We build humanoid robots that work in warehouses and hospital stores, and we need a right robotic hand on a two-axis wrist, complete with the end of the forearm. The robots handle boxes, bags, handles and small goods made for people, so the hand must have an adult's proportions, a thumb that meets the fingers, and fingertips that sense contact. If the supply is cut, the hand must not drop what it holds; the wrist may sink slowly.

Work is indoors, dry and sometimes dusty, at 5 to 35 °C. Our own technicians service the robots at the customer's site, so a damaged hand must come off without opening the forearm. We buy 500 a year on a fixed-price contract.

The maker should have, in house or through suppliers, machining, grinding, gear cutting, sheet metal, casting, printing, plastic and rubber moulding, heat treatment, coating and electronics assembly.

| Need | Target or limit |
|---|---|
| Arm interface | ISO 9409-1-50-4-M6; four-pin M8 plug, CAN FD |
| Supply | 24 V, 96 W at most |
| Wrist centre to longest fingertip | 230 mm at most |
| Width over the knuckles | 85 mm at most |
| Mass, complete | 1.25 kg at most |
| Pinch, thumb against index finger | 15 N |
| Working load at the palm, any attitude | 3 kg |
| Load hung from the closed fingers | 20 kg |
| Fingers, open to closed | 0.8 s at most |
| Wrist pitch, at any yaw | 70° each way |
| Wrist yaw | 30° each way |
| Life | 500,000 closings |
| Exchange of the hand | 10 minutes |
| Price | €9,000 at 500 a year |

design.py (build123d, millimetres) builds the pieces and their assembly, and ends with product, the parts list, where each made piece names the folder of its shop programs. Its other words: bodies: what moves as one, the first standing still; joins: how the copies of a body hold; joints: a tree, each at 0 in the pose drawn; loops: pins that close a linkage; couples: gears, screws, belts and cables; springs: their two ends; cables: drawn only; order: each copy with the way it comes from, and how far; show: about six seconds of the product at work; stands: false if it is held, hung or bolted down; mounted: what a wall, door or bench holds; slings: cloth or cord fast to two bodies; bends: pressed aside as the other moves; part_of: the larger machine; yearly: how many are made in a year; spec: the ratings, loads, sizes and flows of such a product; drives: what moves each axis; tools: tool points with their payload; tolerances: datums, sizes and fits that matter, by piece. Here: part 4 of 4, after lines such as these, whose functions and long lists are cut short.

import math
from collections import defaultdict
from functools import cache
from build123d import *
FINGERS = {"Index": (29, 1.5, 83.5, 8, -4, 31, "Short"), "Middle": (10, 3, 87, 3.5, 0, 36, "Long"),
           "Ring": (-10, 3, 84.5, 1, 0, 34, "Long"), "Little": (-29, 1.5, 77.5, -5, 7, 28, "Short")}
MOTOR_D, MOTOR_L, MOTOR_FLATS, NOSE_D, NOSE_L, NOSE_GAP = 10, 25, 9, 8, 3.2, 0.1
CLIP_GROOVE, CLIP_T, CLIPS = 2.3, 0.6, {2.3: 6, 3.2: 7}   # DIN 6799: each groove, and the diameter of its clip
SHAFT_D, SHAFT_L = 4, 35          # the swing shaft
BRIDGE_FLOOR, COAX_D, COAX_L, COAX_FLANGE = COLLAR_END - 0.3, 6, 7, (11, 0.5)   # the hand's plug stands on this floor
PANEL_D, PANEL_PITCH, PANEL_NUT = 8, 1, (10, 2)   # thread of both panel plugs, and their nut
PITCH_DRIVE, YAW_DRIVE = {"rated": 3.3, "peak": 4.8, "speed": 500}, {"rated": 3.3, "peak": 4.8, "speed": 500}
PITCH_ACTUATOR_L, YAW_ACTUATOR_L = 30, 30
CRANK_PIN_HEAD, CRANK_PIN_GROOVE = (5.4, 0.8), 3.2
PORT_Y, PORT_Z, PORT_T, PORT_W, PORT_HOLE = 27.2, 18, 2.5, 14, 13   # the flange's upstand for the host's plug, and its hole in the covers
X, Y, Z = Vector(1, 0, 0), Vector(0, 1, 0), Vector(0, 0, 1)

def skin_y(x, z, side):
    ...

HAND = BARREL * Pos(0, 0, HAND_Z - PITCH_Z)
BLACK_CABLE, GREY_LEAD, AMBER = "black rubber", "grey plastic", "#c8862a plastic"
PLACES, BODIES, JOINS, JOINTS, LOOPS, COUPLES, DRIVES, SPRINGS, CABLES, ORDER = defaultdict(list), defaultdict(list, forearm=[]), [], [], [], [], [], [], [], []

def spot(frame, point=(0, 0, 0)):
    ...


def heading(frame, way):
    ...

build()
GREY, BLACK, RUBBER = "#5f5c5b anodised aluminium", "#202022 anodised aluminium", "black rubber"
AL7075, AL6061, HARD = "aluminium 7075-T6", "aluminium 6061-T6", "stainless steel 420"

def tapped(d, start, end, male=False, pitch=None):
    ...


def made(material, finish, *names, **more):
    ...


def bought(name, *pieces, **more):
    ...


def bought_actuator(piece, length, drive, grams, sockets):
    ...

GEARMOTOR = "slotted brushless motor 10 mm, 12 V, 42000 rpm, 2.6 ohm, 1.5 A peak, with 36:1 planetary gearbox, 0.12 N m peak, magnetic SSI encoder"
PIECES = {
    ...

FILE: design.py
    **made("spring steel", "blackened steel", "Return spring"),
    **made(AL6061, "aluminium", "Base ring"),
    **made(AL6061, BLACK, "Adapter collar", "Fork bridge", "Drive cheek", "Idler cheek", "Wrist barrel", "Idler cap", "Forearm cheek",
           "Forearm frame", "Forearm flange"),
    **made(AL7075, BLACK, "Drive cap", "Yaw crank", "Yaw rod"),
    **made("aluminium 5052-H32", BLACK, "Cable bracket"),
    **made("PC-ABS", "#d4d5d9 paint", "Left cover", "Right cover", inside="black plastic"),
    **made("FR4", "green", "Main board", "Connector board"),
    **bought(GEARMOTOR, "Gearmotor", finish="steel", grams=10, threads=[tapped(NOSE_D, (0, 0, 0), (0, 0, NOSE_L - NOSE_GAP), True)]),   # screwed in with thread lock
    **bought(GEARMOTOR, "Gearmotor shaft", finish="steel", grams=0.3),
    **bought_actuator("Wrist actuator", PITCH_ACTUATOR_L, PITCH_DRIVE, 122, "one socket in its rim and one in its back"),
    **bought_actuator("Yaw actuator", YAW_ACTUATOR_L, YAW_DRIVE, 122, "two sockets in its rim"),
    **bought("keyed crimp plug, 2 x 2 poles, 2.5 A, friction lock", "Lead plug", finish="black plastic", material="PA6", grams=0.1),
    **bought("keyed inline socket, 2 x 2 poles, 2.5 A", "Lead socket", finish="black plastic", material="PA6", grams=0.1),
    **bought("film pressure sensor 5 x 10, dynamic flex tail 1.5 x 0.05, one layer of 12 um rolled copper in the middle of its polyimide, stiffened end with four contacts at 0.5 pitch", "Pressure sensor", finish=AMBER, grams=0.1),
    **bought("M8 x 1 angled panel connector, IEC 61076-2-104, 4 pins, 4 A", "Host socket", finish="nickel", grams=6,
             threads=[tapped(PANEL_D, (0, 0, 0), (0, 0, PORT_T + PANEL_NUT[1] + 8.5), True, PANEL_PITCH)]),
    **bought("coaxial wrist socket, 4 rings, 3 A, with lead", "Hand socket", finish="black plastic", material="PA6", grams=3),
    **bought("coaxial wrist plug, 4 rings, 3 A, with lead", "Hand plug", finish="nickel", grams=2,
             threads=[tapped(PANEL_D, (0, 0, BRIDGE_FLOOR - 0.8), (0, 0, BRIDGE_FLOOR + PANEL_NUT[1] + 0.3), True, PANEL_PITCH)]),
    **bought("panel nut M8 x 1, 10 across flats", "Panel nut, thread lock", finish="nickel", material="brass", threads=[tapped(PANEL_D, (0, 0, 0), (0, 0, PANEL_NUT[1]), False, PANEL_PITCH)]),
    **bought("self-adhesive cable clip 8 x 8, PA6", "Cable clip", finish="black plastic", material="PA6", grams=0.1),
    **bought("soft thermal gap pad 10 x 15 x 0.5, self-adhesive", "Heat pad", finish="grey rubber", material="silicone", grams=0.2),
    **bought("silicone sleeve 5 x 7 x 4", "Cable sleeve", finish=RUBBER, material="silicone"),
    **bought("cable tie 2 mm, PA6", "Cable tie", finish="#d8d2c4 plastic", material="PA6", grams=0.1),
    **bought("thrust ball bearing F3-6M, 3 x 6 x 2.8, grooved, static rating 0.5 kN", "Thrust bearing F3-6M turning", "Thrust bearing F3-6M fixed", finish="steel"),
    **bought("thrust ball bearing F3-8M, 3 x 8 x 3.5, grooved, static rating 0.93 kN", "Thrust bearing F3-8M turning", "Thrust bearing F3-8M fixed", finish="steel"),
    **bought("sintered bronze bush 3 x 7 x 3", "Drive bush", finish="bronze", material="sintered bronze"),
    **bought("flanged sintered bronze bush 3 x 4 x 3, flange 7 x 1", "Flanged bush", finish="bronze", material="sintered bronze"),
    **bought("sintered bronze bush 3 x 4 x 2", "Finger bush", finish="bronze", material="sintered bronze"),
    **bought("sintered bronze bush 3 x 4 x 6", "Thumb bush", finish="bronze", material="sintered bronze"),
    **bought("wrapped bronze bush 4 x 5.5 x 4, ISO 3547", "Rod bush", finish="bronze", material="phosphor bronze"),
    **bought("slotted shoulder screw 4 x 10, M3, stainless", "Rod pin, thread lock", finish="stainless steel", threads=[tapped(3, (0, 0, 0), (0, 0, -3.4), True)]),
    **bought("low head socket screw M2x4, stainless", "Low head screw, thread lock", finish="stainless steel", threads=[tapped(2, (0, 0, 0), (0, 0, -4), True)]),
    **{piece: {"bought": f"BEARING {piece.split()[1]}"} for piece in PLACES if piece.startswith("Bearing")},
    **{piece: {"bought": f"{standard} {piece.split(',')[0].split()[-1]}"}
       for start, standard in (("Cap screw", "ISO4762"), ("Countersunk", "ISO10642"), ("Set screw", "ISO4026"), ("Dowel", "ISO2338")) for piece in PLACES if piece.startswith(start)},
    **bought("ISO4762 M2x6", "Cap screw M2x6, stainless, thread lock", finish="stainless steel"),
    **bought("ISO10642 M3x10", "Countersunk screw M3x10, stainless, thread lock", finish="stainless steel"),
    **bought("ISO10642 M3x12", "Countersunk screw M3x12, thread lock", finish="stainless steel"),
    **bought(f"ISO2338 {SHAFT_D}x{SHAFT_L}", "Swing shaft"),   # h8
    **bought(f"DIN6799 {CLIP_GROOVE}", "E-clip"),
    **bought(f"DIN6799 {CRANK_PIN_GROOVE}", "Crank pin clip"),
    **bought("grooved pin with neck 2 x 6, DIN 1469 C, stainless", "Grooved pin 2x6", finish="stainless steel", material="stainless steel 303"),
    **bought("ISO4762 M6x14", "Cap screw M6x14, thread lock", hosted=True),
}


def pose(seconds, fingers, swing=0, bend=0, pitch=0, yaw=0):
    knuckles = {f"{finger.lower()} knuckle": angle for finger, angle in zip(FINGERS, fingers)}
    return {"move": {**knuckles, "thumb swing": swing, "thumb bend": bend, "wrist pitch": pitch, "wrist yaw": yaw}, "seconds": seconds}


product = {
    "name": "Dexterous robot hand with two-axis wrist",
    "yearly": 500,
    "part_of": "humanoid robot",
    "stands": False,
    "mounted": ["Forearm flange-1"],
    "pieces": PIECES,
    "bodies": BODIES,
    "joins": JOINS,
    "joints": JOINTS,
    "loops": LOOPS,
    "couples": COUPLES,
    "drives": DRIVES,
    "springs": SPRINGS,
    "slings": [["Thumb bellows-1", "palm", "thumb sleeve"]],
    "bends": [["Thumb bellows-1", "Thumb cuff-1"], ["Thumb bellows-1", "Thumb sleeve-1"]],
    "tools": [{"on": "Palm pad-1", "at": spot(HAND, (-8, skin_y(-8, 50, -1), 50)), "payload_kg": 3}],
    # Rails: 24 V, 4 A, from the host's electronic fuse through the M8 socket. The host's stop button halts every axis over the bus, and then cuts the rail (stop category 1).
    #        12 V, 3 A, from the step-down converter behind the connector board's 3 A fuse. 3.3 V, 0.2 A, from the regulator on the main board.
    # Yaw and pitch actuators: own drivers and absolute encoders, 24 V and CAN FD on the two host cables; a bus watchdog halts them.
    #        They have no brake: without power their shorted windings let the wrist sink slowly to its stops.
    # Pitch actuator to hand socket, and on to the connector board: four-core flat lead with 24 V, 2 A peak, and CAN FD.
    # Connector board to main board: eight-way flat link cable with 12 V and CAN FD.
    # Six gearmotors and their encoders: one DRV8311P three-phase bridge each on the main board, by a ten-way flat lead; 1.5 A each for a second at most, and 3 A from the rail in all.
    #        Each phase has two cores and two 1 A poles.
    # Zeros are found at low current: a nut on its screw's collar, the thumb's sleeve on the rim of the palm's window and on the thumb's pad.
    # Five pressure sensors: analogue inputs of the main board, by their flex tails in locking FPC sockets. Screws and worms lock themselves, so the hand needs no brake.
    "cables": CABLES,
    # Once the bushes hold the bending wheel in the carrier, the reamer is run through both for their pin.
    "tolerances": {"together": [["Worm wheel", "Thumb carrier"]]},
    "order": ORDER,
    "show": [
        pose(0.9, fingers=(0, 0, 0, 0), swing=-25, bend=-20, yaw=-20),
        pose(1, fingers=(0, 0, 0, 0), swing=-25, bend=-20, yaw=30),
        pose(1.1, fingers=(45, 12, 8, 5), swing=48, bend=7, pitch=-25),   # pinch
        pose(0.7, fingers=(10, 10, 10, 10), swing=50, bend=-20),
        pose(1.2, fingers=(55, 62, 75, 78), swing=-10, bend=10, pitch=60),   # grasp
        pose(1.1, fingers=(0, 0, 0, 0)),
    ],
    "spec": {"grams": 1103, "volts": 24, "watts": 96, "mates": [["Forearm flange-1", "PCD 50"]],
             "loads": [{"on": "Short fingertip-1", "newtons": 15, "way": [0, 1, 0]},   # pinch
                       {"on": "Palm frame-1", "newtons": 196, "way": heading(HAND, Z)},   # 20 kg hang in the closed hand, a quarter on each finger
                       *({"on": f"{finger} finger segment-1", "newtons": 49, "way": [0, 1, 0]} for finger in FINGERS)]},
}
